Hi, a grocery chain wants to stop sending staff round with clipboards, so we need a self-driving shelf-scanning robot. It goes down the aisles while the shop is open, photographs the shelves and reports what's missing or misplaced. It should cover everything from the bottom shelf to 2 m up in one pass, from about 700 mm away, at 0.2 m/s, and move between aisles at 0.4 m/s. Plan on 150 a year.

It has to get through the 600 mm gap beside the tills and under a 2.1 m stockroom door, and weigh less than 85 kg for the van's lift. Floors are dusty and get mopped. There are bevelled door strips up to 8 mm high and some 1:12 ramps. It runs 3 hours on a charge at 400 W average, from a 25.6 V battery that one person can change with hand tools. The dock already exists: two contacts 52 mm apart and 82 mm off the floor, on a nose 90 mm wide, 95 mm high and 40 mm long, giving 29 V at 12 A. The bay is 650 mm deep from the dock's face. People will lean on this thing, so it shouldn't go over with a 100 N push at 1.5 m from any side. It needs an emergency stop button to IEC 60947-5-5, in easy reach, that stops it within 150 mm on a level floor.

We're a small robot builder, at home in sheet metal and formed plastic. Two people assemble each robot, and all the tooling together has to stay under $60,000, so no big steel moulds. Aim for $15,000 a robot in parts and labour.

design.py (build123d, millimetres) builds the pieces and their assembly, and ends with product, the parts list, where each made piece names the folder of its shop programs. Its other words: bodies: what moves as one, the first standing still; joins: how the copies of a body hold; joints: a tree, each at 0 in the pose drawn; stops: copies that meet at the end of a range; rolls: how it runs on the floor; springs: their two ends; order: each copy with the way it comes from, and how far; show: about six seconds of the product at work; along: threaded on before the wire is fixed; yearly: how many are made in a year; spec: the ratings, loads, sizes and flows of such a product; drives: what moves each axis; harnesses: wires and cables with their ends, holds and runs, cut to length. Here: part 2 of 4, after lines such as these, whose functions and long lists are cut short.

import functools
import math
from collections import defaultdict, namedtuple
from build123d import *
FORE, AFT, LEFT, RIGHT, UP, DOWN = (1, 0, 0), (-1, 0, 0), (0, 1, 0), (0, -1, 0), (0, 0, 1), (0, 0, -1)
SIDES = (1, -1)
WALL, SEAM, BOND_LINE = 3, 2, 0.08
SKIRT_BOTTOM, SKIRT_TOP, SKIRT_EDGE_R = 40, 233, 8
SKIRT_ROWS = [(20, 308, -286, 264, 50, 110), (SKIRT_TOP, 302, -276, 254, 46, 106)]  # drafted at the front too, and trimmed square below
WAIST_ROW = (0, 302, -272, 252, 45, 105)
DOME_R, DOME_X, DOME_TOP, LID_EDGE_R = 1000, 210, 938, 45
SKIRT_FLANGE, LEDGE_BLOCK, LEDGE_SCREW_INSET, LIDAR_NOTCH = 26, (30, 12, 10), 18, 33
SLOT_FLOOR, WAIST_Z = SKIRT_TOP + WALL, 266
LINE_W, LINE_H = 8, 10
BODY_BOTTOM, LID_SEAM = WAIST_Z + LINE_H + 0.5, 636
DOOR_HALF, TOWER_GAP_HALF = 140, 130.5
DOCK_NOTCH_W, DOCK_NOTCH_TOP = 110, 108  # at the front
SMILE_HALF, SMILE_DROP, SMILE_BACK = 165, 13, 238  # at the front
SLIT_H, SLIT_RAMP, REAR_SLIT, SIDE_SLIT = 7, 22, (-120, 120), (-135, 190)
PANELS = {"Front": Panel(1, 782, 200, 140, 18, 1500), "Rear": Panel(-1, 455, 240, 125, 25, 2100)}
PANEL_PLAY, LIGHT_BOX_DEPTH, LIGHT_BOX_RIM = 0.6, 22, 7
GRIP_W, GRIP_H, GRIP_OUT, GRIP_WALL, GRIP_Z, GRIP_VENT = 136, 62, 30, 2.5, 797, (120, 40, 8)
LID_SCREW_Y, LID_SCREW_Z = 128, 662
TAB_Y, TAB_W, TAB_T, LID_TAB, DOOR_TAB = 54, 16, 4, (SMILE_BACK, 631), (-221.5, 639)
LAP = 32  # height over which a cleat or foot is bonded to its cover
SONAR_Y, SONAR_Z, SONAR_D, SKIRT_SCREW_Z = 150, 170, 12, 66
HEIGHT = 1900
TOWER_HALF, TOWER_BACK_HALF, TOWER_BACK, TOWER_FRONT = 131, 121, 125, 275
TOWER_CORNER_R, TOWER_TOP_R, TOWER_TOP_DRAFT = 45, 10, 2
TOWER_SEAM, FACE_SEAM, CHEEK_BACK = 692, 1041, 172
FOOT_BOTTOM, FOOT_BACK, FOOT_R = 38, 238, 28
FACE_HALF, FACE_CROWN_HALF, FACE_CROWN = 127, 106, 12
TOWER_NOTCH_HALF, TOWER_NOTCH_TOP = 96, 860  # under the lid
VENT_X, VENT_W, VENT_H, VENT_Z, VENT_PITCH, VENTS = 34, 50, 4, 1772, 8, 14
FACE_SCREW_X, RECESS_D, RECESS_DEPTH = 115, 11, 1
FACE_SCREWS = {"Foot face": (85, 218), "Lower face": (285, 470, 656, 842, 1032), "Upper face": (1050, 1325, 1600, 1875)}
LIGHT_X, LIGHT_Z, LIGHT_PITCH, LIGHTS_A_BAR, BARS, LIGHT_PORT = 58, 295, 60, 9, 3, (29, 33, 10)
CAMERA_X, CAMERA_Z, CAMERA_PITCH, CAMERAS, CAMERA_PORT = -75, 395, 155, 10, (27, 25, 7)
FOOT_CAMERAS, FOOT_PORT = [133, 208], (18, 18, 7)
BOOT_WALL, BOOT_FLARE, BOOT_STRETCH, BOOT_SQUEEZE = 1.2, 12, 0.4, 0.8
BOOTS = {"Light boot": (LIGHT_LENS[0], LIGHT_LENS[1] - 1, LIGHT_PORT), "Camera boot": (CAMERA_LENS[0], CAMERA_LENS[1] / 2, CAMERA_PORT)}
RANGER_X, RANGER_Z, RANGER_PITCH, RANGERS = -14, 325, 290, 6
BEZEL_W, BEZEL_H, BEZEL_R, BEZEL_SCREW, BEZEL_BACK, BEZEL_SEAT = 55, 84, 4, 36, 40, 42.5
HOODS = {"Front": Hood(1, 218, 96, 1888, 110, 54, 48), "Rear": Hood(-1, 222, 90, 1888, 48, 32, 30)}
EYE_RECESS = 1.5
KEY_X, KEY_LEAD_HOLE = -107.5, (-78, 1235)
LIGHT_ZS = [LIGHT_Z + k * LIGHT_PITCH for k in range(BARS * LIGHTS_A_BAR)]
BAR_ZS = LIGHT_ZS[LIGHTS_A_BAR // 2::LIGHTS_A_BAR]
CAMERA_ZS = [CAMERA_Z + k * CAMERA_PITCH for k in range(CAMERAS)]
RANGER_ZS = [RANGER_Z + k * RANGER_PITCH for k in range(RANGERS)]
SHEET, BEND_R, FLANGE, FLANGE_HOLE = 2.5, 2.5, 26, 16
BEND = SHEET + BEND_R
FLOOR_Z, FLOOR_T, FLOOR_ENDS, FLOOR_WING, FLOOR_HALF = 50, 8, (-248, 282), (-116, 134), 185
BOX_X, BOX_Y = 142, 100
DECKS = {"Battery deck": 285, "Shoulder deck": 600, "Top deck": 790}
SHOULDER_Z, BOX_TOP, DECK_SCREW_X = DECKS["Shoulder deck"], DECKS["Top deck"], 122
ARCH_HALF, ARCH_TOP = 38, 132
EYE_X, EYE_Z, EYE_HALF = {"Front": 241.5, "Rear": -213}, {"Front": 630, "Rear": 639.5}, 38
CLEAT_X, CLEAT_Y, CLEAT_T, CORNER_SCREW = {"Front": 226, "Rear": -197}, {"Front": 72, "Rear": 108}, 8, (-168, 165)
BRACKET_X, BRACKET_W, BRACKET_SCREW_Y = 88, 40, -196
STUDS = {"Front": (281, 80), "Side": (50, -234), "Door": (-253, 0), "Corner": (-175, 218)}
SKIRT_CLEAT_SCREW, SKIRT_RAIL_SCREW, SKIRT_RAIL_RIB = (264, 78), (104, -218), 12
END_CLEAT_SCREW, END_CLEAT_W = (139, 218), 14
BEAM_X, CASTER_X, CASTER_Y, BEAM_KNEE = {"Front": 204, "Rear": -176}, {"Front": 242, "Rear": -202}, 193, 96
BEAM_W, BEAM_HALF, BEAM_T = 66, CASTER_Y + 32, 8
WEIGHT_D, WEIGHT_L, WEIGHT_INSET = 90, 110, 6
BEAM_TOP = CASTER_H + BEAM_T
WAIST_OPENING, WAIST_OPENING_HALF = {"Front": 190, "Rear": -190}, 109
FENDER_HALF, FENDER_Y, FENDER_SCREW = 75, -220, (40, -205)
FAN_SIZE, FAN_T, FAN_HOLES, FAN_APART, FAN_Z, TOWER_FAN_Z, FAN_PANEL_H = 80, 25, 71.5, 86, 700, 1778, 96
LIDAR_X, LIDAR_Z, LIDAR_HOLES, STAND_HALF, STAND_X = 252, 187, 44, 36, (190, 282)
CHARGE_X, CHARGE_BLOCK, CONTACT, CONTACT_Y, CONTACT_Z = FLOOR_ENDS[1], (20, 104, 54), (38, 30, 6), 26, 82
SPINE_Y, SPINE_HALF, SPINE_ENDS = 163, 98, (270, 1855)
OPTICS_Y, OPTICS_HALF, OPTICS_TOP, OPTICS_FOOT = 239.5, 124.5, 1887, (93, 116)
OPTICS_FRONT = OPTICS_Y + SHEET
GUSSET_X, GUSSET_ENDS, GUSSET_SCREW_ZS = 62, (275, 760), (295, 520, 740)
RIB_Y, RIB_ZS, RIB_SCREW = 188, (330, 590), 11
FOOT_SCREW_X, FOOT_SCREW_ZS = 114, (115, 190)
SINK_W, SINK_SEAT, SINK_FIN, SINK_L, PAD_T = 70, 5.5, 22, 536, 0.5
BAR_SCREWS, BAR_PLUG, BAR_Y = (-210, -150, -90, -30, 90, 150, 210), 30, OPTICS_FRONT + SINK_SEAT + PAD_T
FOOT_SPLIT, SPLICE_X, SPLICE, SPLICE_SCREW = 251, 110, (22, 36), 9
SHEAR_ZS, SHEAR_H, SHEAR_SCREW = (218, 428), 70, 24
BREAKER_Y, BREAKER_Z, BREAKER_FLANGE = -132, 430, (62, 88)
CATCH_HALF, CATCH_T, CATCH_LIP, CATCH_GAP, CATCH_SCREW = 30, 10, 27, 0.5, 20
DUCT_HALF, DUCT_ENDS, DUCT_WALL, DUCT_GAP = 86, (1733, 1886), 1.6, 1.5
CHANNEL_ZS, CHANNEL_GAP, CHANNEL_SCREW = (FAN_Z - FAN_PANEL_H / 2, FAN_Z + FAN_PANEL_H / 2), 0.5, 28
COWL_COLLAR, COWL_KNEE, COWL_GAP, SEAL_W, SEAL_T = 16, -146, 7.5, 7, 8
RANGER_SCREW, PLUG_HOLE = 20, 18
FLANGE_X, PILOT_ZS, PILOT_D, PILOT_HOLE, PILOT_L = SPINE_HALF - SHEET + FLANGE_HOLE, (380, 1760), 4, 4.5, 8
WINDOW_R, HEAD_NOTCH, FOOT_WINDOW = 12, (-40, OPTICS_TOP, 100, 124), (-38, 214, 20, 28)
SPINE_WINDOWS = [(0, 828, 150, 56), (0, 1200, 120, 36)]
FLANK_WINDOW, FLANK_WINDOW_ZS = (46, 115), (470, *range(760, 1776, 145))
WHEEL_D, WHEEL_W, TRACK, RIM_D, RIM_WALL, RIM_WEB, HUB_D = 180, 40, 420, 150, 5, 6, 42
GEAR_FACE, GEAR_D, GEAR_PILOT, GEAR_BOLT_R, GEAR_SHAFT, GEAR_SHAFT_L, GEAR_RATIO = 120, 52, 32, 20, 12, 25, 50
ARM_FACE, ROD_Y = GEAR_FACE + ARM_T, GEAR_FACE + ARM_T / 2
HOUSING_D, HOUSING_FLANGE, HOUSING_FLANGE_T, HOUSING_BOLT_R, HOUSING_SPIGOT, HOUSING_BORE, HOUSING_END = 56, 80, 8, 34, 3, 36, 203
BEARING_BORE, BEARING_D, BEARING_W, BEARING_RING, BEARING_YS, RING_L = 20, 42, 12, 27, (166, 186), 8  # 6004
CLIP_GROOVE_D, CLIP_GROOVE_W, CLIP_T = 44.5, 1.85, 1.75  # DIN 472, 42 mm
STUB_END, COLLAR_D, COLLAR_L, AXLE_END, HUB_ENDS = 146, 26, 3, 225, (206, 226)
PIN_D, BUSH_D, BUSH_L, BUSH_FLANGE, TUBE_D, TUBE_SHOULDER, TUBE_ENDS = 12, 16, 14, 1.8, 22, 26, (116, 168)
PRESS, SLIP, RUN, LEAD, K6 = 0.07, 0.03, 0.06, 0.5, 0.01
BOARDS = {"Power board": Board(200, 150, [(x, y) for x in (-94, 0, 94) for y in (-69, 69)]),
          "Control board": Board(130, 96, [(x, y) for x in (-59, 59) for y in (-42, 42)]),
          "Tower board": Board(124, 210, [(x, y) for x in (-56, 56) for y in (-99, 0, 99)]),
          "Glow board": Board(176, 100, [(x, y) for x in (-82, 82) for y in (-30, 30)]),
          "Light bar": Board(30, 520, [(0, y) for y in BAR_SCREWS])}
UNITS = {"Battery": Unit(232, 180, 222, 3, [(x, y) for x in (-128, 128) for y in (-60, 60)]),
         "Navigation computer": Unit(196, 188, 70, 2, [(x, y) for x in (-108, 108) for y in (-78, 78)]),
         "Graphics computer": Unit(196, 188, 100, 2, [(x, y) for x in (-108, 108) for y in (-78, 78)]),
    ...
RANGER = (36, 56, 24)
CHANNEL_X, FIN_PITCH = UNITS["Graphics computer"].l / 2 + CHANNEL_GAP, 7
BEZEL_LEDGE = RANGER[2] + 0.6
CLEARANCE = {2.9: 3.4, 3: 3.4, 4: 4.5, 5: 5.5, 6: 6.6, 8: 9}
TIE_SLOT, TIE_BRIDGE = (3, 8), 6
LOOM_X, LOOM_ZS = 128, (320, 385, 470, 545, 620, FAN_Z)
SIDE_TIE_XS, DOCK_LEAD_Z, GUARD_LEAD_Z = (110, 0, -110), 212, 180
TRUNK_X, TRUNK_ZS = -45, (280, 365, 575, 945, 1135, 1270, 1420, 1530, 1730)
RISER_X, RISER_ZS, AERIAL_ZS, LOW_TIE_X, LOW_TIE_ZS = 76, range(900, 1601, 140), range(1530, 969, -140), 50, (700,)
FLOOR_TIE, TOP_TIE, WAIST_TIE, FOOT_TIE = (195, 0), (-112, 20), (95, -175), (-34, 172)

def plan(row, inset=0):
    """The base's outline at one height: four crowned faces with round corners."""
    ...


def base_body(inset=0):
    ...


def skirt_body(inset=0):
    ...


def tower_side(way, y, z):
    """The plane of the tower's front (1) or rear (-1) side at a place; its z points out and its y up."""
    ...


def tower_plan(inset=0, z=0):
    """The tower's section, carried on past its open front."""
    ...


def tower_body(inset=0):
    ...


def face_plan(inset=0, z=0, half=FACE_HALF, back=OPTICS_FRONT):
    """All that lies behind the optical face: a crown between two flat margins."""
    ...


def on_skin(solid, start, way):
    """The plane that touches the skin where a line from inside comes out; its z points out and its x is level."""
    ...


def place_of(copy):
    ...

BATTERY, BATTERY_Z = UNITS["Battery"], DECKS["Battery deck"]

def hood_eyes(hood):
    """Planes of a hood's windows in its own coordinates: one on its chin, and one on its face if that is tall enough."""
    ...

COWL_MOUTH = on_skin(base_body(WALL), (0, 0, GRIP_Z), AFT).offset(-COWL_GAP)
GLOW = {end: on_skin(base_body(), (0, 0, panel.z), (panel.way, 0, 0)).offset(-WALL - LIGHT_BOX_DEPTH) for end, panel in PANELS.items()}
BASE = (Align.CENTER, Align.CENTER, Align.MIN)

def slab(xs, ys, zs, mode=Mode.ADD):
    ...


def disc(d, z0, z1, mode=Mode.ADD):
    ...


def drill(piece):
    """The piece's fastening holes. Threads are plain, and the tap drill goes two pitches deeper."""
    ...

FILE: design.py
def flange(start, end, out, up, length=FLANGE):
    """A bend and its leg. start to end is the outside corner, out leads away from the sheet, and up along the leg."""
    across = Plane(start, x_dir=out, z_dir=Vector(out).cross(Vector(up)))
    with BuildSketch(across) as section:
        with BuildLine():
            CenterArc((-BEND, BEND), BEND, -90, 90)
            Polyline((0, BEND), (0, length), (-SHEET, length), (-SHEET, BEND))
            CenterArc((-BEND, BEND), BEND_R, -90, 90)
            Line((-BEND, SHEET), (-BEND, 0))
        make_face()
    run = Vector(end) - Vector(start)
    extrude(section.sketch, run.length, dir=run.normalized())


def across_y(y):
    """A sketch plane with the robot's x and z, facing right."""
    return Plane.XZ.offset(-y)


def tie_slots(bridges, mode=Mode.SUBTRACT, angle=0):
    with Locations(*bridges), Locations(Rot(0, 0, angle)), GridLocations(TIE_BRIDGE + TIE_SLOT[0], 0, 2, 1):
        SlotOverall(TIE_SLOT[1], TIE_SLOT[0], rotation=90, mode=mode)


def hexagon_field(x, z, columns, rows, size=15, web=4):
    pitch = size + web
    spots = [(x + (i - (columns - 1 - k % 2) / 2) * pitch, z + (k - (rows - 1) / 2) * pitch * math.sin(math.radians(60)))
             for k in range(rows) for i in range(columns - k % 2)]
    with Locations(*spots):
        RegularPolygon(size / 2, 6, major_radius=False, rotation=30, mode=Mode.SUBTRACT)


# ================================================================ base covers: formed ABS, trimmed on the router
def panel_outline(end, grow=0):
    panel = PANELS[end]
    with BuildSketch(Plane.YZ) as outline:
        with Locations((0, panel.z)):
            RectangleRounded(panel.w + 2 * grow, panel.h + 2 * grow, panel.r + grow)
    return outline.sketch


def through_panel(end, grow, mode):
    extrude(panel_outline(end, grow), 400, dir=(PANELS[end].way, 0, 0), mode=mode)


def slit_corners(ends):
    """An air slit in the lid's lower edge; its ramps run out below that edge."""
    edge = LID_SEAM + SEAM / 2
    return [(ends[0], edge - 1), (ends[0] + SLIT_RAMP, edge + SLIT_H), (ends[1] - SLIT_RAMP, edge + SLIT_H), (ends[1], edge - 1)]


SMILE = [(-SMILE_HALF, LID_SEAM), (0, LID_SEAM - SMILE_DROP), (SMILE_HALF, LID_SEAM)]


@functools.cache
def base_skin():
    with BuildPart() as part:
        add(base_body())
        add(base_body(WALL), mode=Mode.SUBTRACT)
    return part.part


@functools.cache
def body_ring():
    with BuildPart() as part:
        add(base_skin())
        slab((-400, 400), (-400, 400), (BODY_BOTTOM, LID_SEAM - SEAM / 2), Mode.INTERSECT)
    return part.part


def make_lid():
    with BuildPart() as part:
        add(base_skin())
        split(bisect_by=Plane.XY.offset(LID_SEAM + SEAM / 2))
        extrude(tower_plan(-SEAM), HEIGHT, dir=UP, mode=Mode.SUBTRACT)
        through_panel("Front", 0, Mode.SUBTRACT)
        with BuildSketch(Plane.YZ):
            Polygon(*slit_corners(REAR_SLIT)[::-1], align=None)
            with Locations((0, GRIP_Z)):
                RectangleRounded(*GRIP_VENT)
        extrude(amount=400, dir=AFT, mode=Mode.SUBTRACT)
        with BuildSketch(Plane.XZ):
            Polygon(*slit_corners(SIDE_SLIT)[::-1], align=None)
        extrude(amount=400, dir=RIGHT, mode=Mode.SUBTRACT)
        drill("Lid")
    return part.part


def make_body_shell():
    with BuildPart() as part:
        add(body_ring())
        slab((-400, TOWER_GAP_HALF), (-DOOR_HALF - SEAM / 2, 400), (0, HEIGHT), Mode.SUBTRACT)
        with BuildSketch(Plane.YZ):
            with BuildLine():
                ThreePointArc(*SMILE)
                Line(SMILE[0], SMILE[2])
            make_face()
        extrude(amount=400, dir=FORE, mode=Mode.SUBTRACT)
    return part.part


def make_door():
    with BuildPart() as part:
        add(body_ring())
        slab((-400, 0), (SEAM / 2 - DOOR_HALF, DOOR_HALF - SEAM / 2), (0, HEIGHT), Mode.INTERSECT)
        through_panel("Rear", 0, Mode.SUBTRACT)
    return part.part


def make_corner_panel():
    with BuildPart() as part:
        add(body_ring())
        slab((-400, -TOWER_GAP_HALF), (DOOR_HALF + SEAM / 2, 400), (0, HEIGHT), Mode.INTERSECT)
    return part.part


def skirt_opening():
    """What is cut out of the skirt's top: it passes over the box and the lidar"""
    with BuildSketch(Plane.XY.offset(SKIRT_TOP)) as outline:
        add(plan((0, *SKIRT_ROWS[1][1:]), SKIRT_FLANGE))
        with Locations((LIDAR_X, 0)):
            RectangleRounded(2 * LIDAR_NOTCH, 2 * LIDAR_NOTCH, 6)
    return outline.sketch


def make_skirt():
    """One piece from one side of the tower round to the other. The ledges hold its flange, and the floor plate its lower edge."""
    with BuildPart() as part:
        add(skirt_body())
        add(skirt_body(WALL), mode=Mode.SUBTRACT)
        split(bisect_by=Plane.XY.offset(SKIRT_BOTTOM))
        extrude(skirt_opening(), 2 * WALL, dir=DOWN, mode=Mode.SUBTRACT)
        slab((-TOWER_GAP_HALF, TOWER_GAP_HALF), (0, 400), (0, HEIGHT), Mode.SUBTRACT)
        with BuildSketch(Plane.YZ):
            RectangleRounded(DOCK_NOTCH_W, 2 * DOCK_NOTCH_TOP, 6)
        extrude(amount=400, mode=Mode.SUBTRACT)
        drill("Skirt")
    return part.part


def diffuser_seat(end):
    """The plane that touches the diffuser's inside along its crown, and the diffuser's width, height and corner radius."""
    panel = PANELS[end]
    seat = on_skin(base_body(WALL / 2), (0, 0, panel.z), (panel.way, 0, 0)).offset(-WALL / 2)
    return seat, (panel.w - 2 * PANEL_PLAY, panel.h / seat.y_dir.Z - 2 * PANEL_PLAY, panel.r)


def diffuser_drum(end, lift, mode):
    panel = PANELS[end]
    with Locations(diffuser_seat(end)[0].offset(-panel.crown_r)):
        Cylinder(panel.crown_r + lift, 2 * panel.h, rotation=(90, 0, 0), mode=mode)


def diffuser(end):
    seat, outline = diffuser_seat(end)
    with BuildPart() as part:
        with BuildSketch(seat):
            RectangleRounded(*outline)
        extrude(amount=20, both=True)
        diffuser_drum(end, WALL, Mode.INTERSECT)
        diffuser_drum(end, 0, Mode.SUBTRACT)
    return part.part


def make_front_diffuser():
    return diffuser("Front")


def make_rear_diffuser():
    return diffuser("Rear")


# ================================================================ printed fittings, bonded into the covers
def light_box(end):
    """Its rim backs the joint of diffuser and cover, and the glow board closes it behind"""
    back, board = GLOW[end], BOARDS["Glow board"]
    with BuildPart() as room:
        add(base_body(WALL + 3))
        through_panel(end, LIGHT_BOX_RIM - 2, Mode.INTERSECT)
        split(bisect_by=back.offset(2))
    with BuildPart() as rebate:
        through_panel(end, 1, Mode.ADD)
        split(bisect_by=back)
        diffuser_drum(end, 0, Mode.SUBTRACT)
    with BuildPart() as mouth:
        through_panel(end, -LIGHT_BOX_RIM, Mode.ADD)
        split(bisect_by=back.offset(4))
    with BuildPart() as part:
        add(base_body(WALL))
        through_panel(end, LIGHT_BOX_RIM, Mode.INTERSECT)
        split(bisect_by=back)
        add([room.part, rebate.part, mouth.part], mode=Mode.SUBTRACT)
        with Locations(back):
            Box(board.w - 24, board.h - 10, 6, mode=Mode.SUBTRACT)
            with Locations(*board.holes):
                Cylinder(3.5, 10, align=BASE)
        drill(f"{end} light box")
    return part.part


def make_front_light_box():
    return light_box("Front")


def make_rear_light_box():
    return light_box("Rear")


def make_lid_grip():
    """A hood over the lid's exhaust; fingers go in from below to lift the lid."""
    skin = on_skin(base_body(), (0, 0, GRIP_Z), AFT)
    with BuildPart() as part:
        with BuildSketch(skin.offset(-4)):
            RectangleRounded(GRIP_W + 2, GRIP_H + 4, 8)
        with BuildSketch(skin.offset(GRIP_OUT)):
            with Locations((0, -6)):
                RectangleRounded(GRIP_W - 10, GRIP_H - 14, 7)
        loft()
        fillet(part.faces().sort_by(Axis(skin.origin, skin.z_dir))[-1].edges(), 4)
        with BuildSketch(Plane(skin.origin, x_dir=skin.y_dir, z_dir=skin.x_dir)):
            top, out = GRIP_VENT[1] / 2, GRIP_OUT - GRIP_WALL
            Polygon((-GRIP_H, -6), (top, -6), (top, 4), (top - 6, out), (-GRIP_H, out), align=None)
        extrude(amount=GRIP_VENT[0] / 2, both=True, mode=Mode.SUBTRACT)
        add(base_body(), mode=Mode.SUBTRACT)
    return part.part


def add_laps(laps, room):
    """Skins of a wall's thickness along the inside of a cover."""
    for lap in laps:
        slab(*lap)
    add(room(2 * WALL), mode=Mode.SUBTRACT)


# Cleats and feet are bonded with methacrylate adhesive while a fixture with the chassis' screws and studs holds them in their cover
def cleat(piece, blocks, laps=(), room=base_body):
    """Blocks that end on the inside of a cover, and the laps that spread their load over it"""
    with BuildPart() as part:
        if laps:
            add_laps(laps, room)
        for block in blocks:
            slab(*block)
        add(room(WALL), mode=Mode.INTERSECT)
        drill(piece)
    return part.part


CLEAT_ZS, LAP_ZS, LIP_ZS = (SHOULDER_Z, SHOULDER_Z + CLEAT_T), (SHOULDER_Z, SHOULDER_Z + LAP), (SHOULDER_Z, LID_SEAM + 22)
FOOT_ZS, TAB_YS = (BODY_BOTTOM, BODY_BOTTOM + 14), [(s * TAB_Y - TAB_W / 2, s * TAB_Y + TAB_W / 2) for s in SIDES]


def above_smile(drop):
    """All that lies in front of the smile's back and above its curve, lowered by drop."""
    left, middle, right = ((y, z - drop) for y, z in SMILE)
    with BuildSketch(Plane.YZ.offset(SMILE_BACK)) as outline:
        with BuildLine():
            ThreePointArc(left, middle, right)
            Polyline(right, (SMILE_HALF, DOME_TOP), (-SMILE_HALF, DOME_TOP), left)
        make_face()
    extrude(outline.sketch, 100, dir=FORE, mode=Mode.SUBTRACT)


def make_front_cleat():
    """The white floor and back of the smile, parted for the depth sensor; the lid's tabs are screwed to its posts."""
    x, y, half, zs = CLEAT_X["Front"], CLEAT_Y["Front"], SMILE_HALF - 5, (SHOULDER_Z, LID_SEAM + 3)
    with BuildPart() as hollow:
        slab((SMILE_BACK, 300), (-half - 1, half + 1), (SHOULDER_Z - 1, LID_SEAM))
        above_smile(WALL)
        slab((0, 300), (-EYE_HALF - 2, EYE_HALF + 2), (SHOULDER_Z - 1, DOME_TOP))
        add(base_body(2 * WALL), mode=Mode.INTERSECT)
    with BuildPart() as part:
        slab((SMILE_BACK - WALL, 300), (-half, half), zs)
        slab((x - 7, SMILE_BACK), (-y - 10, y + 10), CLEAT_ZS)
        for ys in TAB_YS:
            slab((x, SMILE_BACK), ys, zs)
        above_smile(0)
        add(hollow.part, mode=Mode.SUBTRACT)
        add(base_body(WALL), mode=Mode.INTERSECT)
        drill("Front cleat")
    return part.part


def make_lid_cleat():
    (x, z), low, half = LID_TAB, LID_SEAM + 5, TAB_Y + TAB_W
    arms, tabs = [((x, 300), ys, (low, low + 14)) for ys in TAB_YS], [((x, x + TAB_T), ys, (z - 5.5, low)) for ys in TAB_YS]
    return cleat("Lid cleat", arms + tabs, [((x, 300), (-half, half), (low, low + LAP))])


def make_side_cleat():
    """Its two lips rise past the seam and centre the lid."""
    y = BRACKET_SCREW_Y
    lips = [((s * 100, s * 125), (-300, y - 8), LIP_ZS) for s in SIDES]
    return cleat("Side cleat", [((-125, 125), (-300, y + 7), CLEAT_ZS), *lips], [((-125, 125), (-300, y), LAP_ZS)])


def make_door_cleat():
    (x, z), top, half = DOOR_TAB, LID_SEAM - 7, TAB_Y + TAB_W
    roots, tabs = [((-300, x), ys, (top - 18, LID_SEAM - SEAM / 2)) for ys in TAB_YS], [((x - TAB_T, x), ys, (top, z + 3.5)) for ys in TAB_YS]
    return cleat("Door cleat", roots + tabs, [((-300, x), (-half, half), (top - LAP, top))])


def make_rear_rail():
    """Stays on the shoulder deck: the lid is screwed to its outer posts and the door to its inner ones, so that either comes off alone."""
    x, half = CLEAT_X["Rear"], LID_SCREW_Y + 9
    lid_posts = [((-300, x), (s * (LID_SCREW_Y - 9), s * half), (SHOULDER_Z, LID_SCREW_Z + 8)) for s in SIDES]
    door_posts = [((DOOR_TAB[0], x - 8), ys, (SHOULDER_Z, DOOR_TAB[1] + 7)) for ys in TAB_YS]
    return cleat("Rear rail", [((x - 10, x + 10), (-half, half), CLEAT_ZS), *lid_posts, *door_posts])


def make_corner_cleat():
    x, y = CORNER_SCREW
    spans = (-300, x + 10), (y - 10, 300)
    return cleat("Corner cleat", [(*spans, CLEAT_ZS)], [(*spans, LAP_ZS)])


def foot(name, along):
    """The funnel in its boss finds a stud of the waist deck as the cover comes down."""
    x, y = STUDS[name]
    spans = [(v - 25, v + 25) if axis == along else (v - math.copysign(7, v), math.copysign(400, v)) for axis, v in (("x", x), ("y", y))]
    with BuildPart() as part:
        add_laps([(*spans, (BODY_BOTTOM, BODY_BOTTOM + LAP))], base_body)
        slab(*spans, FOOT_ZS)
        with Locations((x, y, WAIST_Z + 0.5)):
            disc(13, 0, LINE_H)
            Cone(5, 2.5, 3.5, align=BASE, mode=Mode.SUBTRACT)
        add(base_body(WALL), mode=Mode.INTERSECT)
        drill(f"{name} foot")
    return part.part


def make_front_foot():
    return foot("Front", "y")


def make_side_foot():
    return foot("Side", "x")


def make_door_foot():
    return foot("Door", "y")


def make_corner_foot():
    return foot("Corner", None)


def make_skirt_bracket():
    x = FLOOR_ENDS[0]
    return cleat("Skirt bracket", [((x - 8, x + 20), (-24, 24), (FLOOR_Z, FLOOR_Z + 5)), ((-300, x), (-9, 9), (FLOOR_Z, SKIRT_SCREW_Z + 9))], room=skirt_body)


def make_skirt_cleat():
    """Frames the dock's notch from inside, and leads a knock on the skirt's front into the floor plate."""
    (x, y), half, sill = SKIRT_CLEAT_SCREW, SKIRT_CLEAT_SCREW[1] + LAP / 2, DOCK_NOTCH_TOP + 2
    sides = [(s * (half - LAP), s * half) for s in SIDES]
    laps = [((x, 400), (-half, half), (sill, sill + LAP / 2)), *[((x, 400), ys, (FLOOR_Z, sill)) for ys in sides]]
    return cleat("Skirt cleat", [((x - 9, 400), ys, (FLOOR_Z, FLOOR_Z + CLEAT_T)) for ys in sides], laps, skirt_body)


def make_skirt_rail():
    """Bridges the right wheel, and leads a knock on the skirt into the floor plate's ears"""
    (x, y), rib = SKIRT_RAIL_SCREW, (FLOOR_Z, FLOOR_Z + 2 * CLEAT_T)
    with BuildPart() as part:
        add_laps([((-x - 20, x + 20), (-400, y), (FLOOR_Z, FLOOR_Z + LAP))], skirt_body)
        slab((-x - 20, x + 20), (-400, y), rib)
        add(skirt_body(WALL + SKIRT_RAIL_RIB), mode=Mode.SUBTRACT)
        for side in SIDES:
            slab((side * (x - 10), side * (x + 20)), (-400, y + 7), (FLOOR_Z, FLOOR_Z + CLEAT_T))
        add(skirt_body(WALL), mode=Mode.INTERSECT)
        drill("Skirt rail")
    return part.part


def end_cleat(end):
    """Holds the skirt's lower corner beside the tower."""
    (x, y), way = END_CLEAT_SCREW, PANELS[end].way
    start = way * (x - END_CLEAT_W / 2)
    block = (start, start + way * END_CLEAT_W), (y - 7, 400), (FLOOR_Z, FLOOR_Z + CLEAT_T)
    return cleat(f"{end} end cleat", [block], [((start, start + way * LAP), (y, 400), (FLOOR_Z, FLOOR_Z + LAP))], skirt_body)


def make_front_end_cleat():
    return end_cleat("Front")


def make_rear_end_cleat():
    return end_cleat("Rear")


def make_ledge_block():
    with BuildPart() as part:
        Box(*LEDGE_BLOCK, align=BASE)
        fillet(part.edges().filter_by(Axis.Z), 3)
        drill("Ledge block")
    return part.part


def make_cowl():
    """Gathers the air behind the computers' fins and leads it up to the lid's vent"""
    wide, high = (size / 2 + SEAL_W for size in GRIP_VENT[:2])
    low, top = (COWL_MOUTH.from_local_coords((0, s * high)) for s in (-1, 1))
    with BuildPart() as part:
        for inset, mode in ((0, Mode.ADD), (DUCT_WALL, Mode.SUBTRACT)):
            for x, half in ((-CHANNEL_X, DECK_HALF), (-CHANNEL_X - COWL_COLLAR + inset / 2, DECK_HALF), (COWL_KNEE + inset / 2, wide), (COWL_KNEE - 2, wide)):
                with BuildSketch(Plane.YZ.offset(x)), Locations((0, FAN_Z)):
                    Rectangle(2 * (half - inset), FAN_PANEL_H - 2 * inset)
            loft(ruled=True, mode=mode)
            with BuildSketch(Plane.XZ):
                Polygon((COWL_KNEE, CHANNEL_ZS[0]), (COWL_KNEE, BOX_TOP), (COWL_KNEE - 25, top.Z), (top.X, top.Z), (low.X, low.Z), (low.X, FAN_Z),
                        (COWL_KNEE - 15, CHANNEL_ZS[0]), align=None)
                if inset:
                    offset(amount=-inset, kind=Kind.INTERSECTION)
            extrude(amount=wide - inset, both=True, mode=mode)
        with BuildSketch(COWL_MOUTH):
            RectangleRounded(*GRIP_VENT)
        extrude(amount=-2 * DUCT_WALL, mode=Mode.SUBTRACT)
        with Locations(Plane.YZ.offset(-CHANNEL_X - COWL_COLLAR / 2)), Locations((0, FAN_Z)), GridLocations(2 * DECK_HALF - 10, 2 * CHANNEL_SCREW, 2, 2):
            Box(10, 11, 11)
        drill("Cowl")
    return part.part


def make_cowl_seal():
    """Drawn at its free thickness; the lid squeezes it"""
    w, h, r = GRIP_VENT
    with BuildPart() as part:
        with BuildSketch():
            RectangleRounded(w + 2 * SEAL_W, h + 2 * SEAL_W, r + SEAL_W)
            RectangleRounded(w, h, r, mode=Mode.SUBTRACT)
        extrude(amount=SEAL_T)
    return part.part


# ================================================================ tower covers
@functools.cache
def tower_skin():
    with BuildPart() as part:
        add(tower_body())
        add(tower_body(WALL), mode=Mode.SUBTRACT)
        split(bisect_by=across_y(TOWER_FRONT))
    return part.part


VENT_SPOTS = [(s * VENT_X, VENT_Z + k * VENT_PITCH) for s in SIDES for k in range(VENTS)]


def make_tower_shell():
    with BuildPart() as part:
        add(tower_skin())
        split(bisect_by=Plane.XY.offset(TOWER_SEAM + SEAM / 2))
        with BuildSketch(across_y(SPINE_Y)):
            with Locations(*VENT_SPOTS):
                SlotOverall(VENT_W, VENT_H)
            with Locations((0, TOWER_SEAM)):
                RectangleRounded(2 * TOWER_NOTCH_HALF, 2 * (TOWER_NOTCH_TOP - TOWER_SEAM), 12)
        extrude(amount=SPINE_Y, mode=Mode.SUBTRACT)
        drill("Tower shell")
    return part.part


def make_tower_cheek():
    """The strip of the tower's side that stands out of the body."""
    half = (TOWER_SEAM - SEAM / 2 - WAIST_Z) / 2
    with BuildPart() as part:
        slab((CHEEK_BACK - TOWER_FRONT, 0), (-half, half), (0, WALL))
        drill("Tower cheek")
    return part.part


def make_tower_foot():
    with BuildPart() as tabs:
        for side in SIDES:
            slab((side * (FOOT_SCREW_X - 7), side * TOWER_HALF), (OPTICS_FRONT, OPTICS_FRONT + WALL), (FOOT_SCREW_ZS[0] - 15, FOOT_SCREW_ZS[1] + 15))
        add(tower_body(WALL / 2), mode=Mode.INTERSECT)
    with BuildPart() as part:
        add(tower_skin())
        slab((-200, 200), (FOOT_BACK, 400), (0, SLOT_FLOOR), Mode.INTERSECT)
        add(tabs.part)
        drill("Tower foot")
    return part.part


FACE_ENDS = {"Foot face": (FOOT_BOTTOM + WALL + 0.5, SKIRT_TOP - BOND_LINE), "Lower face": (WAIST_Z, FACE_SEAM - 0.5), "Upper face": (FACE_SEAM + 0.5, HEIGHT - WALL - 1)}
FACE_CORNERS = {"Foot face": (0, FOOT_R - WALL), "Upper face": (-1, TOWER_TOP_R - WALL)}  # which end is rounded, and how much


def face_ports(name):
    """Middle, width, height and corner radius of each opening in an optical face."""
    ports = [*(((CAMERA_X, z), *FOOT_PORT) for z in FOOT_CAMERAS), *(((CAMERA_X, z), *CAMERA_PORT) for z in CAMERA_ZS),
             *(((LIGHT_X, z), *LIGHT_PORT) for z in LIGHT_ZS), *(((RANGER_X, z), BEZEL_W + 1, BEZEL_H + 1, BEZEL_R + 0.5) for z in RANGER_ZS)]
    return [port for port in ports if FACE_ENDS[name][0] < port[0][1] < FACE_ENDS[name][1]]


def screw_recesses(name):
    """The screws' heads lie in shallow recesses; the two at each end of the seam share an oblong one."""
    pair = FACE_SCREWS["Lower face"][-1], FACE_SCREWS["Upper face"][0]
    with BuildSketch(across_y(TOWER_FRONT)) as outline:
        for z in FACE_SCREWS[name]:
            with Locations((0, FACE_SEAM if z in pair else z)), GridLocations(2 * FACE_SCREW_X, 0, 2, 1):
                if z in pair:
                    SlotCenterToCenter(pair[1] - pair[0], RECESS_D, rotation=90)
                else:
                    Circle(RECESS_D / 2)
    return outline.sketch


def optical_face(name):
    z0, z1 = FACE_ENDS[name]
    with BuildPart() as part:
        extrude(face_plan(0, z0 - 5, TOWER_HALF), z1 - z0 + 10, dir=UP)
        extrude(face_plan(WALL, z0 - 5, TOWER_HALF + 5), z1 - z0 + 10, dir=UP, mode=Mode.SUBTRACT)
        with BuildSketch(across_y(OPTICS_FRONT)) as outline:
            with Locations((0, (z0 + z1) / 2)):
                Rectangle(2 * FACE_HALF, z1 - z0)
            if name in FACE_CORNERS:
                fillet(outline.vertices().group_by(Axis.Y)[FACE_CORNERS[name][0]], FACE_CORNERS[name][1])
            for at, w, h, r in face_ports(name):
                with Locations(at):
                    RectangleRounded(w, h, r, mode=Mode.SUBTRACT)
        extrude(amount=100, dir=LEFT, mode=Mode.INTERSECT)
        extrude(screw_recesses(name), RECESS_DEPTH, dir=RIGHT, mode=Mode.SUBTRACT)
        drill(name)
    return part.part


def make_foot_face():
    return optical_face("Foot face")

def make_foot_ledge():
    """Carries the floor of the lidar slot on across the tower's foot."""
    with BuildPart() as part:
        extrude(face_plan(0, SKIRT_TOP, OPTICS_HALF + 1, OPTICS_FRONT + 0.5), WALL, dir=UP)
    return part.part


def make_face_cap():
    """Closes the crown of the upper face where it stands out beyond the tower's roof."""
    half = FACE_CROWN_HALF - 10
    with BuildPart() as part:
        extrude(face_plan(0, FACE_ENDS["Upper face"][1] + BOND_LINE), WALL, dir=UP)
        slab((-half, half), (TOWER_FRONT + 0.3, 400), (0, HEIGHT), Mode.INTERSECT)
    return part.part


def make_lower_face():
    return optical_face("Lower face")


def make_upper_face():
    return optical_face("Upper face")


def behind_face(piece):
    """The room for a boot at its free height, in its own coordinates."""
    where = place_of(f"{piece}-1")
    with BuildPart() as room:
        extrude(face_plan(WALL - BOOT_SQUEEZE, where.position.Z - 50, back=SPINE_Y), 100, dir=UP)
    return where.inverse() * room.part


def boot_funnel(piece, wall=0):
    (_, floor, (w, h, r)), high = BOOTS[piece], 20
    with BuildPart() as part:
        for rise in (0, high):
            grow = wall + rise * math.tan(math.radians(BOOT_FLARE))
            with BuildSketch(Plane.XY.offset(floor - wall + rise)):
                RectangleRounded(w + 2 * grow, h + 2 * grow, r + grow)
        loft(ruled=True)
    return part.part


def boot(piece):
    """Closes a port round its lens: the collar is stretched over the barrel, and the optical face presses on the flared lip"""
    barrel, floor, _ = BOOTS[piece]
    with BuildPart() as part:
        add(boot_funnel(piece, BOOT_WALL))
        disc(barrel + 2 * BOOT_WALL, 0, floor)
        add(boot_funnel(piece), mode=Mode.SUBTRACT)
        disc(barrel - BOOT_STRETCH, 0, floor, Mode.SUBTRACT)
        add(behind_face(piece), mode=Mode.INTERSECT)
    return part.part


def make_light_boot():
    return boot("Light boot")


def make_camera_boot():
    return boot("Camera boot")


def bezel_funnel():
    w, h, _ = RANGER
    with BuildPart() as part:
        with BuildSketch(Plane.XY.offset(BEZEL_LEDGE)):
            RectangleRounded(w - 2, h - 2, 1.5)
        with BuildSketch(Plane.XY.offset(50)):
            RectangleRounded(w + 4, h + 3, 5)
        loft()
    return part.part


def make_bezel():
    """Its sleeve shrouds a range sensor, and its flange lies flush with the optical face."""
    (w, h, _), deep, skirt_end, draft = RANGER, BEZEL_LEDGE, 10, 0.75
    with BuildPart() as crown:
        extrude(face_plan(0, RANGER_Z - BEZEL_H, back=OPTICS_Y), 2 * BEZEL_H, dir=UP)
    with BuildPart() as part:
        with BuildSketch(Plane.XY.offset(BEZEL_BACK)):
            RectangleRounded(BEZEL_W, BEZEL_H, BEZEL_R)
        extrude(amount=8, taper=draft)
        add(place_of("Bezel-1").inverse() * crown.part, mode=Mode.INTERSECT)
        with BuildSketch(Plane.XY.offset(BEZEL_BACK)):
            RectangleRounded(w + 5.5, h + 5.5, 3)
        extrude(amount=skirt_end - BEZEL_BACK, taper=draft)
        fillet(part.faces().filter_by(Plane.XY).sort_by(SortBy.AREA).filter_by_position(Axis.Z, BEZEL_BACK - 0.1, BEZEL_BACK + 0.1)[-1].inner_wires()[0].edges(), 0.8)
        with BuildSketch(Plane.XY.offset(deep)):
            Rectangle(w + 1, h + 1)
        with BuildSketch():
            Rectangle(w + 1.6, h + 1.6)
        loft(mode=Mode.SUBTRACT)
        add(bezel_funnel(), mode=Mode.SUBTRACT)
        with GridLocations(0, 2 * BEZEL_SCREW, 1, 2):
            disc(6.5, BEZEL_SEAT, 50, Mode.SUBTRACT)
        drill("Bezel")
    return part.part


def sensor_hood(end):
    hood, sensor, wall = HOODS[end], UNITS["Depth sensor"], 2.5
    with BuildPart() as part:
        for inset, mode in ((0, Mode.ADD), (wall, Mode.SUBTRACT)):
            slant = inset * math.sqrt(2)
            with BuildSketch(Plane.YZ):
                Polygon((-inset, 0), (-inset, hood.out - inset), (hood.chin - hood.h + slant - inset, hood.out - inset),
                        (inset - hood.h, hood.out - hood.chin - slant + inset), (inset - hood.h, 0), align=None)
            extrude(amount=hood.w / 2 - inset, both=True, mode=mode)
            if not inset:
                fillet([e for e in part.edges() if e.center().Z > hood.out - hood.chin + 1 and e.length > hood.w - 1], 4)
                fillet([e for f in part.faces().filter_by(Axis.X) for e in f.edges() if e.center().Z > 0.1], 3)
        for side in SIDES:
            slab((side * (hood.w / 2 - 11), side * (hood.w / 2 - 2)), (-11, -2), (0, 10))
        for eye in hood_eyes(hood):
            with Locations(eye):
                with Locations(*sensor.holes):
                    disc(8, sensor.flange - sensor.h - EYE_RECESS, -1)
                Box(sensor.l + 0.6, sensor.w + 0.6, 8, mode=Mode.SUBTRACT)
        drill(f"{end} hood")
    return part.part


def make_front_hood():
    return sensor_hood("Front")


def make_rear_hood():
    return sensor_hood("Rear")


def make_cheek_rib():
    with BuildPart() as part:
        slab((0, 4), (-7, 7), (-RIB_SCREW - 9, RIB_SCREW + 9))
        slab((0, 40), (-7, 7), (-7, 7))
        split(bisect_by=Plane(Pos(-SPINE_HALF, -RIB_Y) * tower_side(1, RIB_Y, 0).offset(-WALL).location), keep=Keep.BOTTOM)
        drill("Cheek rib")
    return part.part


# ================================================================ chassis plates and bent sheet
def make_floor_plate():
    (rear, front), (wing_rear, wing_front), ear = FLOOR_ENDS, FLOOR_WING, OPTICS_FOOT[0] - 1
    neck, well, tip, lobe = BOX_Y - 1, (48, 112), SKIRT_RAIL_SCREW[1] - 22, END_CLEAT_SCREW[0] + 9
    right = [(rear, -neck), (wing_rear, -neck), (wing_rear, tip), (-ear, tip), (-ear, -FLOOR_HALF), (-well[0], -FLOOR_HALF), (-well[0], -well[1]), (well[0], -well[1]),
             (well[0], -FLOOR_HALF), (ear, -FLOOR_HALF), (ear, tip), (-wing_rear, tip), (wing_front, -FLOOR_HALF), (wing_front, -neck), (front, -neck)]
    left = [(front, neck), (lobe, neck), (lobe, OPTICS_Y - 4), (ear, OPTICS_Y - 4), (ear, FLOOR_HALF), (well[0], FLOOR_HALF), well, (-well[0], well[1]), (-well[0], FLOOR_HALF),
            (-ear, FLOOR_HALF), (-ear, OPTICS_Y - 4), (-lobe, OPTICS_Y - 4), (-lobe, END_CLEAT_SCREW[1] - 10), (wing_rear, FLOOR_HALF), (wing_rear, neck), (rear, neck)]
    with BuildPart() as part:
        with BuildSketch(Plane.XY.offset(FLOOR_Z - FLOOR_T)) as outline:
            Polygon(*right, *left, align=None)
            fillet(outline.vertices(), 5)
            with Locations(FLOOR_TIE), GridLocations(0, 14, 1, 2):
                Circle(3, mode=Mode.SUBTRACT)
        extrude(amount=FLOOR_T)
        drill("Floor plate")
    return part.part


def swept_beam(end):
    reach = CASTER_X[end] - BEAM_X[end]
    half = [(0, BEAM_KNEE), (reach, 2 * CASTER_Y - BEAM_HALF), (reach, BEAM_HALF)]
    middle = [(x, -y) for x, y in half[::-1]] + half
    with BuildPart() as part:
        with BuildSketch() as outline:
            Polygon(*[(x + side * BEAM_W / 2, y) for side in SIDES for x, y in middle[::side]], align=None)
            fillet(outline.vertices(), 10)
        extrude(amount=BEAM_T)
        drill(f"{end} caster beam")
    return part.part


def make_front_caster_beam():
    return swept_beam("Front")


def make_rear_caster_beam():
    return swept_beam("Rear")


def make_counterweight():
    """One on each right caster balances the tower on the left flank."""
    with BuildPart() as part:
        disc(WEIGHT_D, 0, WEIGHT_L)
        drill("Counterweight")
    return part.part


def side_wall(piece, side):
    with BuildPart() as part:
        with BuildSketch(across_y(side * BOX_Y)):
            with Locations((0, FLOOR_Z + BEND)):
                Rectangle(2 * BOX_X, BOX_TOP - FLOOR_Z - BEND, align=(Align.CENTER, Align.MIN))
            RectangleRounded(2 * ARCH_HALF, 2 * ARCH_TOP, 30, mode=Mode.SUBTRACT)
            tie_slots([(s * LOOM_X, z) for s in SIDES for z in LOOM_ZS])
            if side > 0:
                with Locations((0, 515)):
                    RectangleRounded(90, 100, 12, mode=Mode.SUBTRACT)  # air to the tower
                tie_slots([(x, z) for x in SIDE_TIE_XS for z in (DOCK_LEAD_Z, GUARD_LEAD_Z)], angle=90)
        extrude(amount=SHEET, dir=(0, -side, 0))
        for s in SIDES:
            flange((s * ARCH_HALF, side * BOX_Y, FLOOR_Z), (s * BOX_X, side * BOX_Y, FLOOR_Z), DOWN, (0, -side, 0))
        if side < 0:  # carries the breaker beside the battery's way out
            flange(*[(-BOX_X - BEND, SHEET - BOX_Y, BREAKER_Z + s * BREAKER_FLANGE[1] / 2) for s in SIDES], AFT, RIGHT, BREAKER_FLANGE[0])
        drill(piece)
    return part.part


def make_left_wall():
    return side_wall("Left wall", 1)


def make_right_wall():
    return side_wall("Right wall", -1)


DECK_HALF = BOX_Y - SHEET


def deck_channel(piece):
    z = DECKS[piece]
    slab((-BOX_X, BOX_X), (BEND - DECK_HALF, DECK_HALF - BEND), (z - SHEET, z))
    for side in SIDES:
        flange((-BOX_X, side * DECK_HALF, z), (BOX_X, side * DECK_HALF, z), (0, side, 0), DOWN)
    return z


def make_battery_deck():
    with BuildPart() as part:
        z = deck_channel("Battery deck")
        for way, length in zip(SIDES, (FLANGE, 18)):
            flange((way * (BOX_X + BEND), 2 * BEND - DECK_HALF, z), (way * (BOX_X + BEND), DECK_HALF - 2 * BEND, z), (way, 0, 0), DOWN, length)
        drill("Battery deck")
    return part.part


def make_battery_catch():
    x, z = BOX_X + BEND, BATTERY_Z + BATTERY.flange + CATCH_GAP
    with BuildPart() as part:
        slab((x, x + CATCH_T), (-CATCH_HALF, CATCH_HALF), (BATTERY_Z - FLANGE, z))
        slab((x - CATCH_LIP, x + CATCH_T), (-CATCH_HALF, CATCH_HALF), (z, z + CATCH_T))
        chamfer(part.edges().filter_by(Axis.Y).group_by(Axis.X)[0].sort_by(Axis.Z)[0], 4)  # lead-in
        fillet(part.edges().filter_by(Axis.Y).filter_by_position(Axis.X, x - 1, x + 1).sort_by(Axis.Z)[-1], 2)
        drill("Battery catch")
    return part.part


def make_shoulder_deck():
    """Reaches out to the body's cleats, and carries a depth sensor at each end."""
    neck = DECK_HALF - BEND - 8
    with BuildPart() as part:
        z = deck_channel("Shoulder deck")
        with BuildSketch(Plane.XY.offset(z - SHEET)):
            for end, eye in EYE_X.items():
                way = PANELS[end].way
                tip = CLEAT_X[end] + way * 8
                half = [(way * BOX_X, neck), (tip, neck), (tip, EYE_HALF), (eye - way * BEND, EYE_HALF)]
                Polygon(*([(x, -y) for x, y in half] + half[::-1])[::way], align=None)
            with Locations((CLEAT_X["Rear"] - 8, 0)):
                RectangleRounded(32, 2 * CLEAT_Y["Rear"] + 24, 4, align=(Align.MIN, Align.CENTER))
            with Locations((CORNER_SCREW[0], (neck + CORNER_SCREW[1]) / 2)):
                SlotCenterToCenter(CORNER_SCREW[1] - neck, 26, rotation=90)
        extrude(amount=SHEET, dir=UP)
        for eye in EYE_X.values():
            flange((eye, -EYE_HALF, z - SHEET), (eye, EYE_HALF, z - SHEET), (math.copysign(1, eye), 0, 0), UP, 56)
        for end, eye in EYE_X.items():
            with Locations(Plane((eye, 0, EYE_Z[end]), z_dir=FORE)):
                disc(14, -BEND, BEND, Mode.SUBTRACT)
        drill("Shoulder deck")
    return part.part


def make_top_deck():
    with BuildPart() as part:
        with BuildSketch(Plane.XY.offset(deck_channel("Top deck"))):
            tie_slots([TOP_TIE], Mode.ADD)
        extrude(amount=-SHEET, mode=Mode.SUBTRACT)
        drill("Top deck")
    return part.part


def make_fan_panel():
    """Its upper and lower flanges reach the computers, so that the fans' air has to pass between their fins."""
    with BuildPart() as part:
        with BuildSketch(Plane.YZ.offset(BOX_X)):
            with Locations((0, FAN_Z)):
                Rectangle(2 * (DECK_HALF - BEND), FAN_PANEL_H - 2 * BEND)
                with GridLocations(FAN_APART, 0, 2, 1):
                    Circle(FAN_SIZE / 2 - 2, mode=Mode.SUBTRACT)
        extrude(amount=-SHEET)
        for z, way in zip(CHANNEL_ZS, (-1, 1)):
            flange((BOX_X, BEND + 3 - DECK_HALF, z), (BOX_X, DECK_HALF - BEND - 3, z), (0, 0, way), AFT, BOX_X - CHANNEL_X)
            for side in SIDES:
                flange((BOX_X, side * DECK_HALF, FAN_Z + way * 8), (BOX_X, side * DECK_HALF, z - way * (BEND + 3)), (0, side, 0), AFT)
        drill("Fan panel")
    return part.part


def make_shear_panel():
    """Keeps the box square under the tower's sideways sway."""
    z0, z1 = -SHEAR_H / 2, SHEAR_H / 2
    with BuildPart() as part:
        slab((BOX_X - SHEET, BOX_X), (BEND - DECK_HALF, DECK_HALF - BEND), (z0, z1))
        for side in SIDES:
            flange((BOX_X, side * DECK_HALF, z0), (BOX_X, side * DECK_HALF, z1), (0, side, 0), AFT)
        drill("Shear panel")
    return part.part


def make_fender():
    """Covers the right wheel, and carries the joint of the ledges."""
    with BuildPart() as part:
        slab((-FENDER_HALF, FENDER_HALF), (FENDER_Y, -BOX_Y - BEND), (SKIRT_TOP - SHEET, SKIRT_TOP))
        fillet(part.edges().filter_by(Axis.Z).group_by(Axis.Y)[0], 15)
        flange((-FENDER_HALF, -BOX_Y, SKIRT_TOP), (FENDER_HALF, -BOX_Y, SKIRT_TOP), LEFT, DOWN, 40)
        drill("Fender")
    return part.part


def make_shell_bracket():
    with BuildPart() as part:
        slab((-BRACKET_W / 2, BRACKET_W / 2), (BRACKET_SCREW_Y + BOX_Y - 10, -BEND), (-SHEET, 0))
        fillet(part.edges().filter_by(Axis.Z).group_by(Axis.Y)[0], 10)
        flange((-BRACKET_W / 2, 0, 0), (BRACKET_W / 2, 0, 0), LEFT, DOWN, 2 * FLANGE)
        drill("Shell bracket")
    return part.part


def make_lidar_stand():
    web = STAND_X[0] + FLANGE_HOLE - 6
    with BuildPart() as part:
        slab((web - SHEET, web), (-STAND_HALF, STAND_HALF), (BEAM_TOP + BEND, LIDAR_Z - BEND))
        flange((web, -STAND_HALF, BEAM_TOP), (web, STAND_HALF, BEAM_TOP), DOWN, AFT)
        flange((web - SHEET, -STAND_HALF, LIDAR_Z), (web - SHEET, STAND_HALF, LIDAR_Z), UP, FORE, STAND_X[1] - web)
        drill("Lidar stand")
    return part.part


def half_plan(end, row, z, opening_x, opening_y, inset=0):
    """One half of the base's outline, open round the box and the tower."""
    way = PANELS[end].way
    with BuildSketch(Plane.XY.offset(z)) as outline:
        add(plan((0, *row[1:]), inset))
        with Locations((way * 200.5, 0)):
            Rectangle(400, 800, mode=Mode.INTERSECT)
        Rectangle(2 * abs(opening_x), 2 * opening_y, mode=Mode.SUBTRACT)
        Rectangle(2 * TOWER_GAP_HALF, 400, align=(Align.CENTER, Align.MIN), mode=Mode.SUBTRACT)
    return outline.sketch


def ledge(end):
    """The floor of the lidar slot, which ties the skirt's flange to the pillars."""
    with BuildPart() as part:
        extrude(half_plan(end, SKIRT_ROWS[1], SKIRT_TOP, abs(WAIST_OPENING[end]) - BEND, BOX_Y + 2, WALL), WALL, dir=UP)
        if end == "Front":
            slab((0, LIDAR_X + LIDAR_NOTCH), (-LIDAR_NOTCH, LIDAR_NOTCH), (SKIRT_TOP, SLOT_FLOOR), Mode.SUBTRACT)
        drill(f"{end} ledge")
    return part.part


def make_front_ledge():
    return ledge("Front")


def make_rear_ledge():
    return ledge("Rear")


def waist_deck(end):
    """The roof of the lidar slot; its turned-down flanges are the black band that hides the box."""
    way, x, y = PANELS[end].way, WAIST_OPENING[end], WAIST_OPENING_HALF
    with BuildPart() as part:
        extrude(half_plan(end, WAIST_ROW, WAIST_Z - SHEET, x, y), SHEET, dir=UP)
        with BuildSketch(Plane.XY.offset(WAIST_Z)):
            tie_slots([(way * WAIST_TIE[0], WAIST_TIE[1])], Mode.ADD)
        extrude(amount=-SHEET, mode=Mode.SUBTRACT)
        spans = [(-y + 4, y - 4)]
        if end == "Front":
            with BuildSketch(Plane.XY.offset(WAIST_Z)):
                SlotCenterToCenter(2 * LIDAR_X, 60)
            extrude(amount=-SHEET, mode=Mode.SUBTRACT)
            spans = [(s * 30, s * (y - 4)) for s in SIDES]
        for a, b in spans:
            flange((x - way * BEND, a, WAIST_Z), (x - way * BEND, b, WAIST_Z), (-way, 0, 0), DOWN, 28)
        flange((way * 0.5, BEND - y, WAIST_Z), (x - way * 32, BEND - y, WAIST_Z), LEFT, DOWN, 28)
        drill(f"{end} waist deck")
    return part.part


def make_front_waist_deck():
    return waist_deck("Front")


def make_rear_waist_deck():
    return waist_deck("Rear")


def make_gusset():
    half, length = (SPINE_Y - BOX_Y) / 2, GUSSET_ENDS[1] - GUSSET_ENDS[0]
    with BuildPart() as part:
        slab((0, SHEET), (BEND - half, half - BEND), (0, length))
        for side in SIDES:
            flange((0, side * half, 0), (0, side * half, length), (0, side, 0), FORE)
        drill("Gusset")
    return part.part


def make_spine():
    """A perforated hat section, which the optics plate closes into a box. Plugs, hubs and fans are reached through the windows in its flanks."""
    z0, z1 = SPINE_ENDS
    with BuildPart() as part:
        with BuildSketch(across_y(SPINE_Y)):
            with Locations((0, (z0 + z1) / 2)):
                Rectangle(2 * (SPINE_HALF - BEND), z1 - z0)
            with Locations((0, sum(DUCT_ENDS) / 2)):
                RectangleRounded(2 * DUCT_HALF, DUCT_ENDS[1] - DUCT_ENDS[0], 5)
            for x, z, w, h in SPINE_WINDOWS:
                with Locations((x, z)):
                    RectangleRounded(w, h, WINDOW_R, mode=Mode.SUBTRACT)
            with Locations((0, TOWER_FAN_Z)), GridLocations(FAN_APART, 0, 2, 1):
                Circle(FAN_SIZE / 2 - 2, mode=Mode.SUBTRACT)
            hexagon_field(0, 1385, 6, 15)
            hexagon_field(0, 600, 5, 9)
            tie_slots([(s * x, z) for s in SIDES for x, heights in ((RISER_X, RISER_ZS), (RISER_X, AERIAL_ZS), (LOW_TIE_X, LOW_TIE_ZS)) for z in heights])
        extrude(amount=SHEET, dir=LEFT)
        for side in SIDES:
            flange((side * SPINE_HALF, SPINE_Y, z0), (side * SPINE_HALF, SPINE_Y, z1), (side, 0, 0), LEFT, OPTICS_Y - SPINE_Y - BEND)
            flange((side * (SPINE_HALF - SHEET), OPTICS_Y, z0), (side * (SPINE_HALF - SHEET), OPTICS_Y, z1), LEFT, (side, 0, 0))
        with BuildSketch(Plane.YZ), Locations(*[((SPINE_Y + OPTICS_Y) / 2, z) for z in FLANK_WINDOW_ZS]):
            RectangleRounded(*FLANK_WINDOW, WINDOW_R)
        extrude(amount=SPINE_HALF, both=True, mode=Mode.SUBTRACT)
        drill("Spine")
    return part.part


def make_optics_plate():
    """Carries the cameras, range sensors and lights above the lidar slot."""
    low = FOOT_SPLIT + 0.5
    with BuildPart() as part:
        with BuildSketch(across_y(OPTICS_Y)):
            with Locations((0, (low + OPTICS_TOP) / 2)):
                RectangleRounded(2 * OPTICS_HALF, OPTICS_TOP - low, 5)
            plugs = [(CAMERA_X, z) for z in CAMERA_ZS] + [(RANGER_X, z) for z in RANGER_ZS] + [(LIGHT_X, z + BAR_PLUG) for z in BAR_ZS]
            with Locations(*plugs, KEY_LEAD_HOLE):
                Circle(PLUG_HOLE / 2, mode=Mode.SUBTRACT)
            with Locations(HEAD_NOTCH[:2]):  # the head sensors are plugged through it
                RectangleRounded(*HEAD_NOTCH[2:], WINDOW_R, mode=Mode.SUBTRACT)
            with Locations((FLANGE_X, PILOT_ZS[0])):
                Circle(PILOT_D / 2 + 0.1, mode=Mode.SUBTRACT)
            with Locations((FLANGE_X, PILOT_ZS[1])):
                SlotCenterToCenter(3, PILOT_D + 0.2, rotation=90, mode=Mode.SUBTRACT)
            tie_slots([(TRUNK_X, z) for z in TRUNK_ZS])
        extrude(amount=SHEET, dir=LEFT)
        drill("Optics plate")
    return part.part


def make_foot_plate():
    """Props the tower on the floor plate, and comes off with the tower's foot to free the left wheel."""
    hip, top = FLOOR_Z + 22, FOOT_SPLIT - 0.5
    with BuildPart() as part:
        with BuildSketch(across_y(OPTICS_Y)):
            with Locations((0, (hip + top) / 2)):
                RectangleRounded(2 * OPTICS_HALF, top - hip, 5)
            with Locations((0, FLOOR_Z + BEND)), GridLocations(sum(OPTICS_FOOT), 0, 2, 1):
                Rectangle(OPTICS_FOOT[1] - OPTICS_FOOT[0], 30, align=(Align.CENTER, Align.MIN))
            with Locations((CAMERA_X, FOOT_CAMERAS[1])):
                Circle(PLUG_HOLE / 2, mode=Mode.SUBTRACT)
            with Locations(FOOT_WINDOW[:2]):  # the lowest camera's cable stays outside until it is above the tyre
                RectangleRounded(*FOOT_WINDOW[2:], 8, mode=Mode.SUBTRACT)
            tie_slots([FOOT_TIE])
        extrude(amount=SHEET, dir=LEFT)
        for side in SIDES:
            flange((side * OPTICS_FOOT[0], OPTICS_FRONT, FLOOR_Z), (side * OPTICS_FOOT[1], OPTICS_FRONT, FLOOR_Z), DOWN, RIGHT)
        drill("Foot plate")
    return part.part


def make_splice():
    with BuildPart() as part:
        with BuildSketch():
            RectangleRounded(*SPLICE, 4)
        extrude(amount=SHEET)
        drill("Splice")
    return part.part


def make_exhaust_duct():
    """Leads the tower fans' air across the gap behind the spine to the vents."""
    z0, z1 = DUCT_ENDS
    with BuildPart() as part:
        with BuildSketch(across_y(SPINE_Y)):
            with Locations((0, (z0 + z1) / 2)):
                RectangleRounded(2 * DUCT_HALF, z1 - z0, 5)
                RectangleRounded(2 * (DUCT_HALF - DUCT_WALL), z1 - z0 - 2 * DUCT_WALL, 5 - DUCT_WALL, mode=Mode.SUBTRACT)
        extrude(amount=SPINE_Y - TOWER_BACK - WALL - DUCT_GAP)
    return part.part


def sink_section():
    """A seat for the light bar between two pairs of tapered fins."""
    edge, seat, root = SINK_W / 2, BOARDS["Light bar"].w / 2 + 1, 3
    half = [(edge, 0), (edge, SINK_FIN), (edge - 1.6, SINK_FIN), (edge - 2.4, root), (edge - 9.4, root), (edge - 9.8, SINK_FIN),
            (edge - 11.4, SINK_FIN), (edge - 11.8, root), (seat, root), (seat, SINK_SEAT)]
    return half + [(-x, y) for x, y in half[::-1]]


def make_light_sink():
    with BuildPart() as part:
        with BuildSketch():
            Polygon(*sink_section(), align=None)
        extrude(amount=SINK_L / 2, both=True)
        with Locations(Plane((0, 0, BAR_PLUG), z_dir=LEFT)):
            disc(PLUG_HOLE, 0, SINK_SEAT, Mode.SUBTRACT)
        drill("Light sink")
    return part.part


def make_thermal_pad():
    """Carries the light bar's heat to its sink, and keeps its live copper off it."""
    board = BOARDS["Light bar"]
    with BuildPart() as part:
        with BuildSketch():
            Rectangle(board.w, board.h)
            with Locations(*board.holes):
                Circle(CLEARANCE[3] / 2, mode=Mode.SUBTRACT)
            with Locations((0, BAR_PLUG)):
                Circle(PLUG_HOLE / 2 - 1, mode=Mode.SUBTRACT)
        extrude(amount=PAD_T)
    return part.part


def make_charge_block():
    deep, wide, high = CHARGE_BLOCK
    with BuildPart() as part:
        Box(wide, high, deep, align=BASE)
        drill("Charge block")
    return part.part


def make_charge_contact():
    with BuildPart() as part:
        with BuildSketch():
            RectangleRounded(*CONTACT[:2], 5)
        extrude(amount=CONTACT[2])
        drill("Charge contact")
    return part.part


# ================================================================ turned and milled pieces
def housing_profile():
    shoulder, groove, end = (y - ARM_FACE for y in (BEARING_YS[0], BEARING_YS[1] + BEARING_W, HOUSING_END))
    spigot, seat = HOUSING_D - RUN, BEARING_D  # H7: the 6004's outer rings slide in, between the shoulder and the circlip
    return [(HOUSING_BORE, -HOUSING_SPIGOT), (spigot - 1, -HOUSING_SPIGOT), (spigot, LEAD - HOUSING_SPIGOT), (spigot, 0), (HOUSING_FLANGE - 1, 0),
            (HOUSING_FLANGE, LEAD), (HOUSING_FLANGE, HOUSING_FLANGE_T - LEAD), (HOUSING_FLANGE - 1, HOUSING_FLANGE_T), (HOUSING_D - 2, HOUSING_FLANGE_T),
            (HOUSING_D - 2, end - LEAD), (HOUSING_D - 3, end), (BEARING_D + 1, end), (seat, end - LEAD), (seat, groove + CLIP_GROOVE_W),
            (CLIP_GROOVE_D, groove + CLIP_GROOVE_W), (CLIP_GROOVE_D, groove), (seat, groove), (seat, shoulder), (HOUSING_BORE, shoulder)]


def axle_profile():
    stub, start, end = GEAR_SHAFT - SLIP, STUB_END - BEARING_YS[0], AXLE_END - BEARING_YS[0]
    seats = BEARING_YS[1] + BEARING_W - BEARING_YS[0]
    return [(0, start), (stub - 1, start), (stub, start + LEAD), (stub, -COLLAR_L), (COLLAR_D, -COLLAR_L), (COLLAR_D, 0), (BEARING_BORE + K6, 0),
            (BEARING_BORE + K6, seats - 0.2), (BEARING_BORE - SLIP, seats), (BEARING_BORE - SLIP, end - 1), (BEARING_BORE - 2, end), (0, end)]


def rim_profile():
    half, hub = WHEEL_W / 2, [y - TRACK / 2 for y in HUB_ENDS]
    inside, seat = RIM_D - 2 * RIM_WALL, RIM_D - 0.1
    return [(BEARING_BORE + 1, hub[0]), (inside, hub[0]), (inside, -half), (seat - 2, -half), (seat, 1 - half), (seat, half - 1), (seat - 2, half),
            (inside, half), (inside, hub[1]), (BEARING_BORE, hub[1]), (BEARING_BORE, hub[0] + LEAD)]


def tube_profile():
    length, collar, seat = TUBE_ENDS[1] - TUBE_ENDS[0], GEAR_FACE - TUBE_ENDS[0], ARM_FACE - TUBE_ENDS[0]
    return [(BUSH_D + 1, 0), (TUBE_SHOULDER, 0), (TUBE_SHOULDER, collar), (TUBE_D + PRESS, collar), (TUBE_D + PRESS, seat), (TUBE_D - 0.5, seat + 1),
            (TUBE_D - 0.5, length - LEAD), (TUBE_D - 1.5, length), (BUSH_D + 1, length), (BUSH_D, length - LEAD), (BUSH_D, LEAD)]
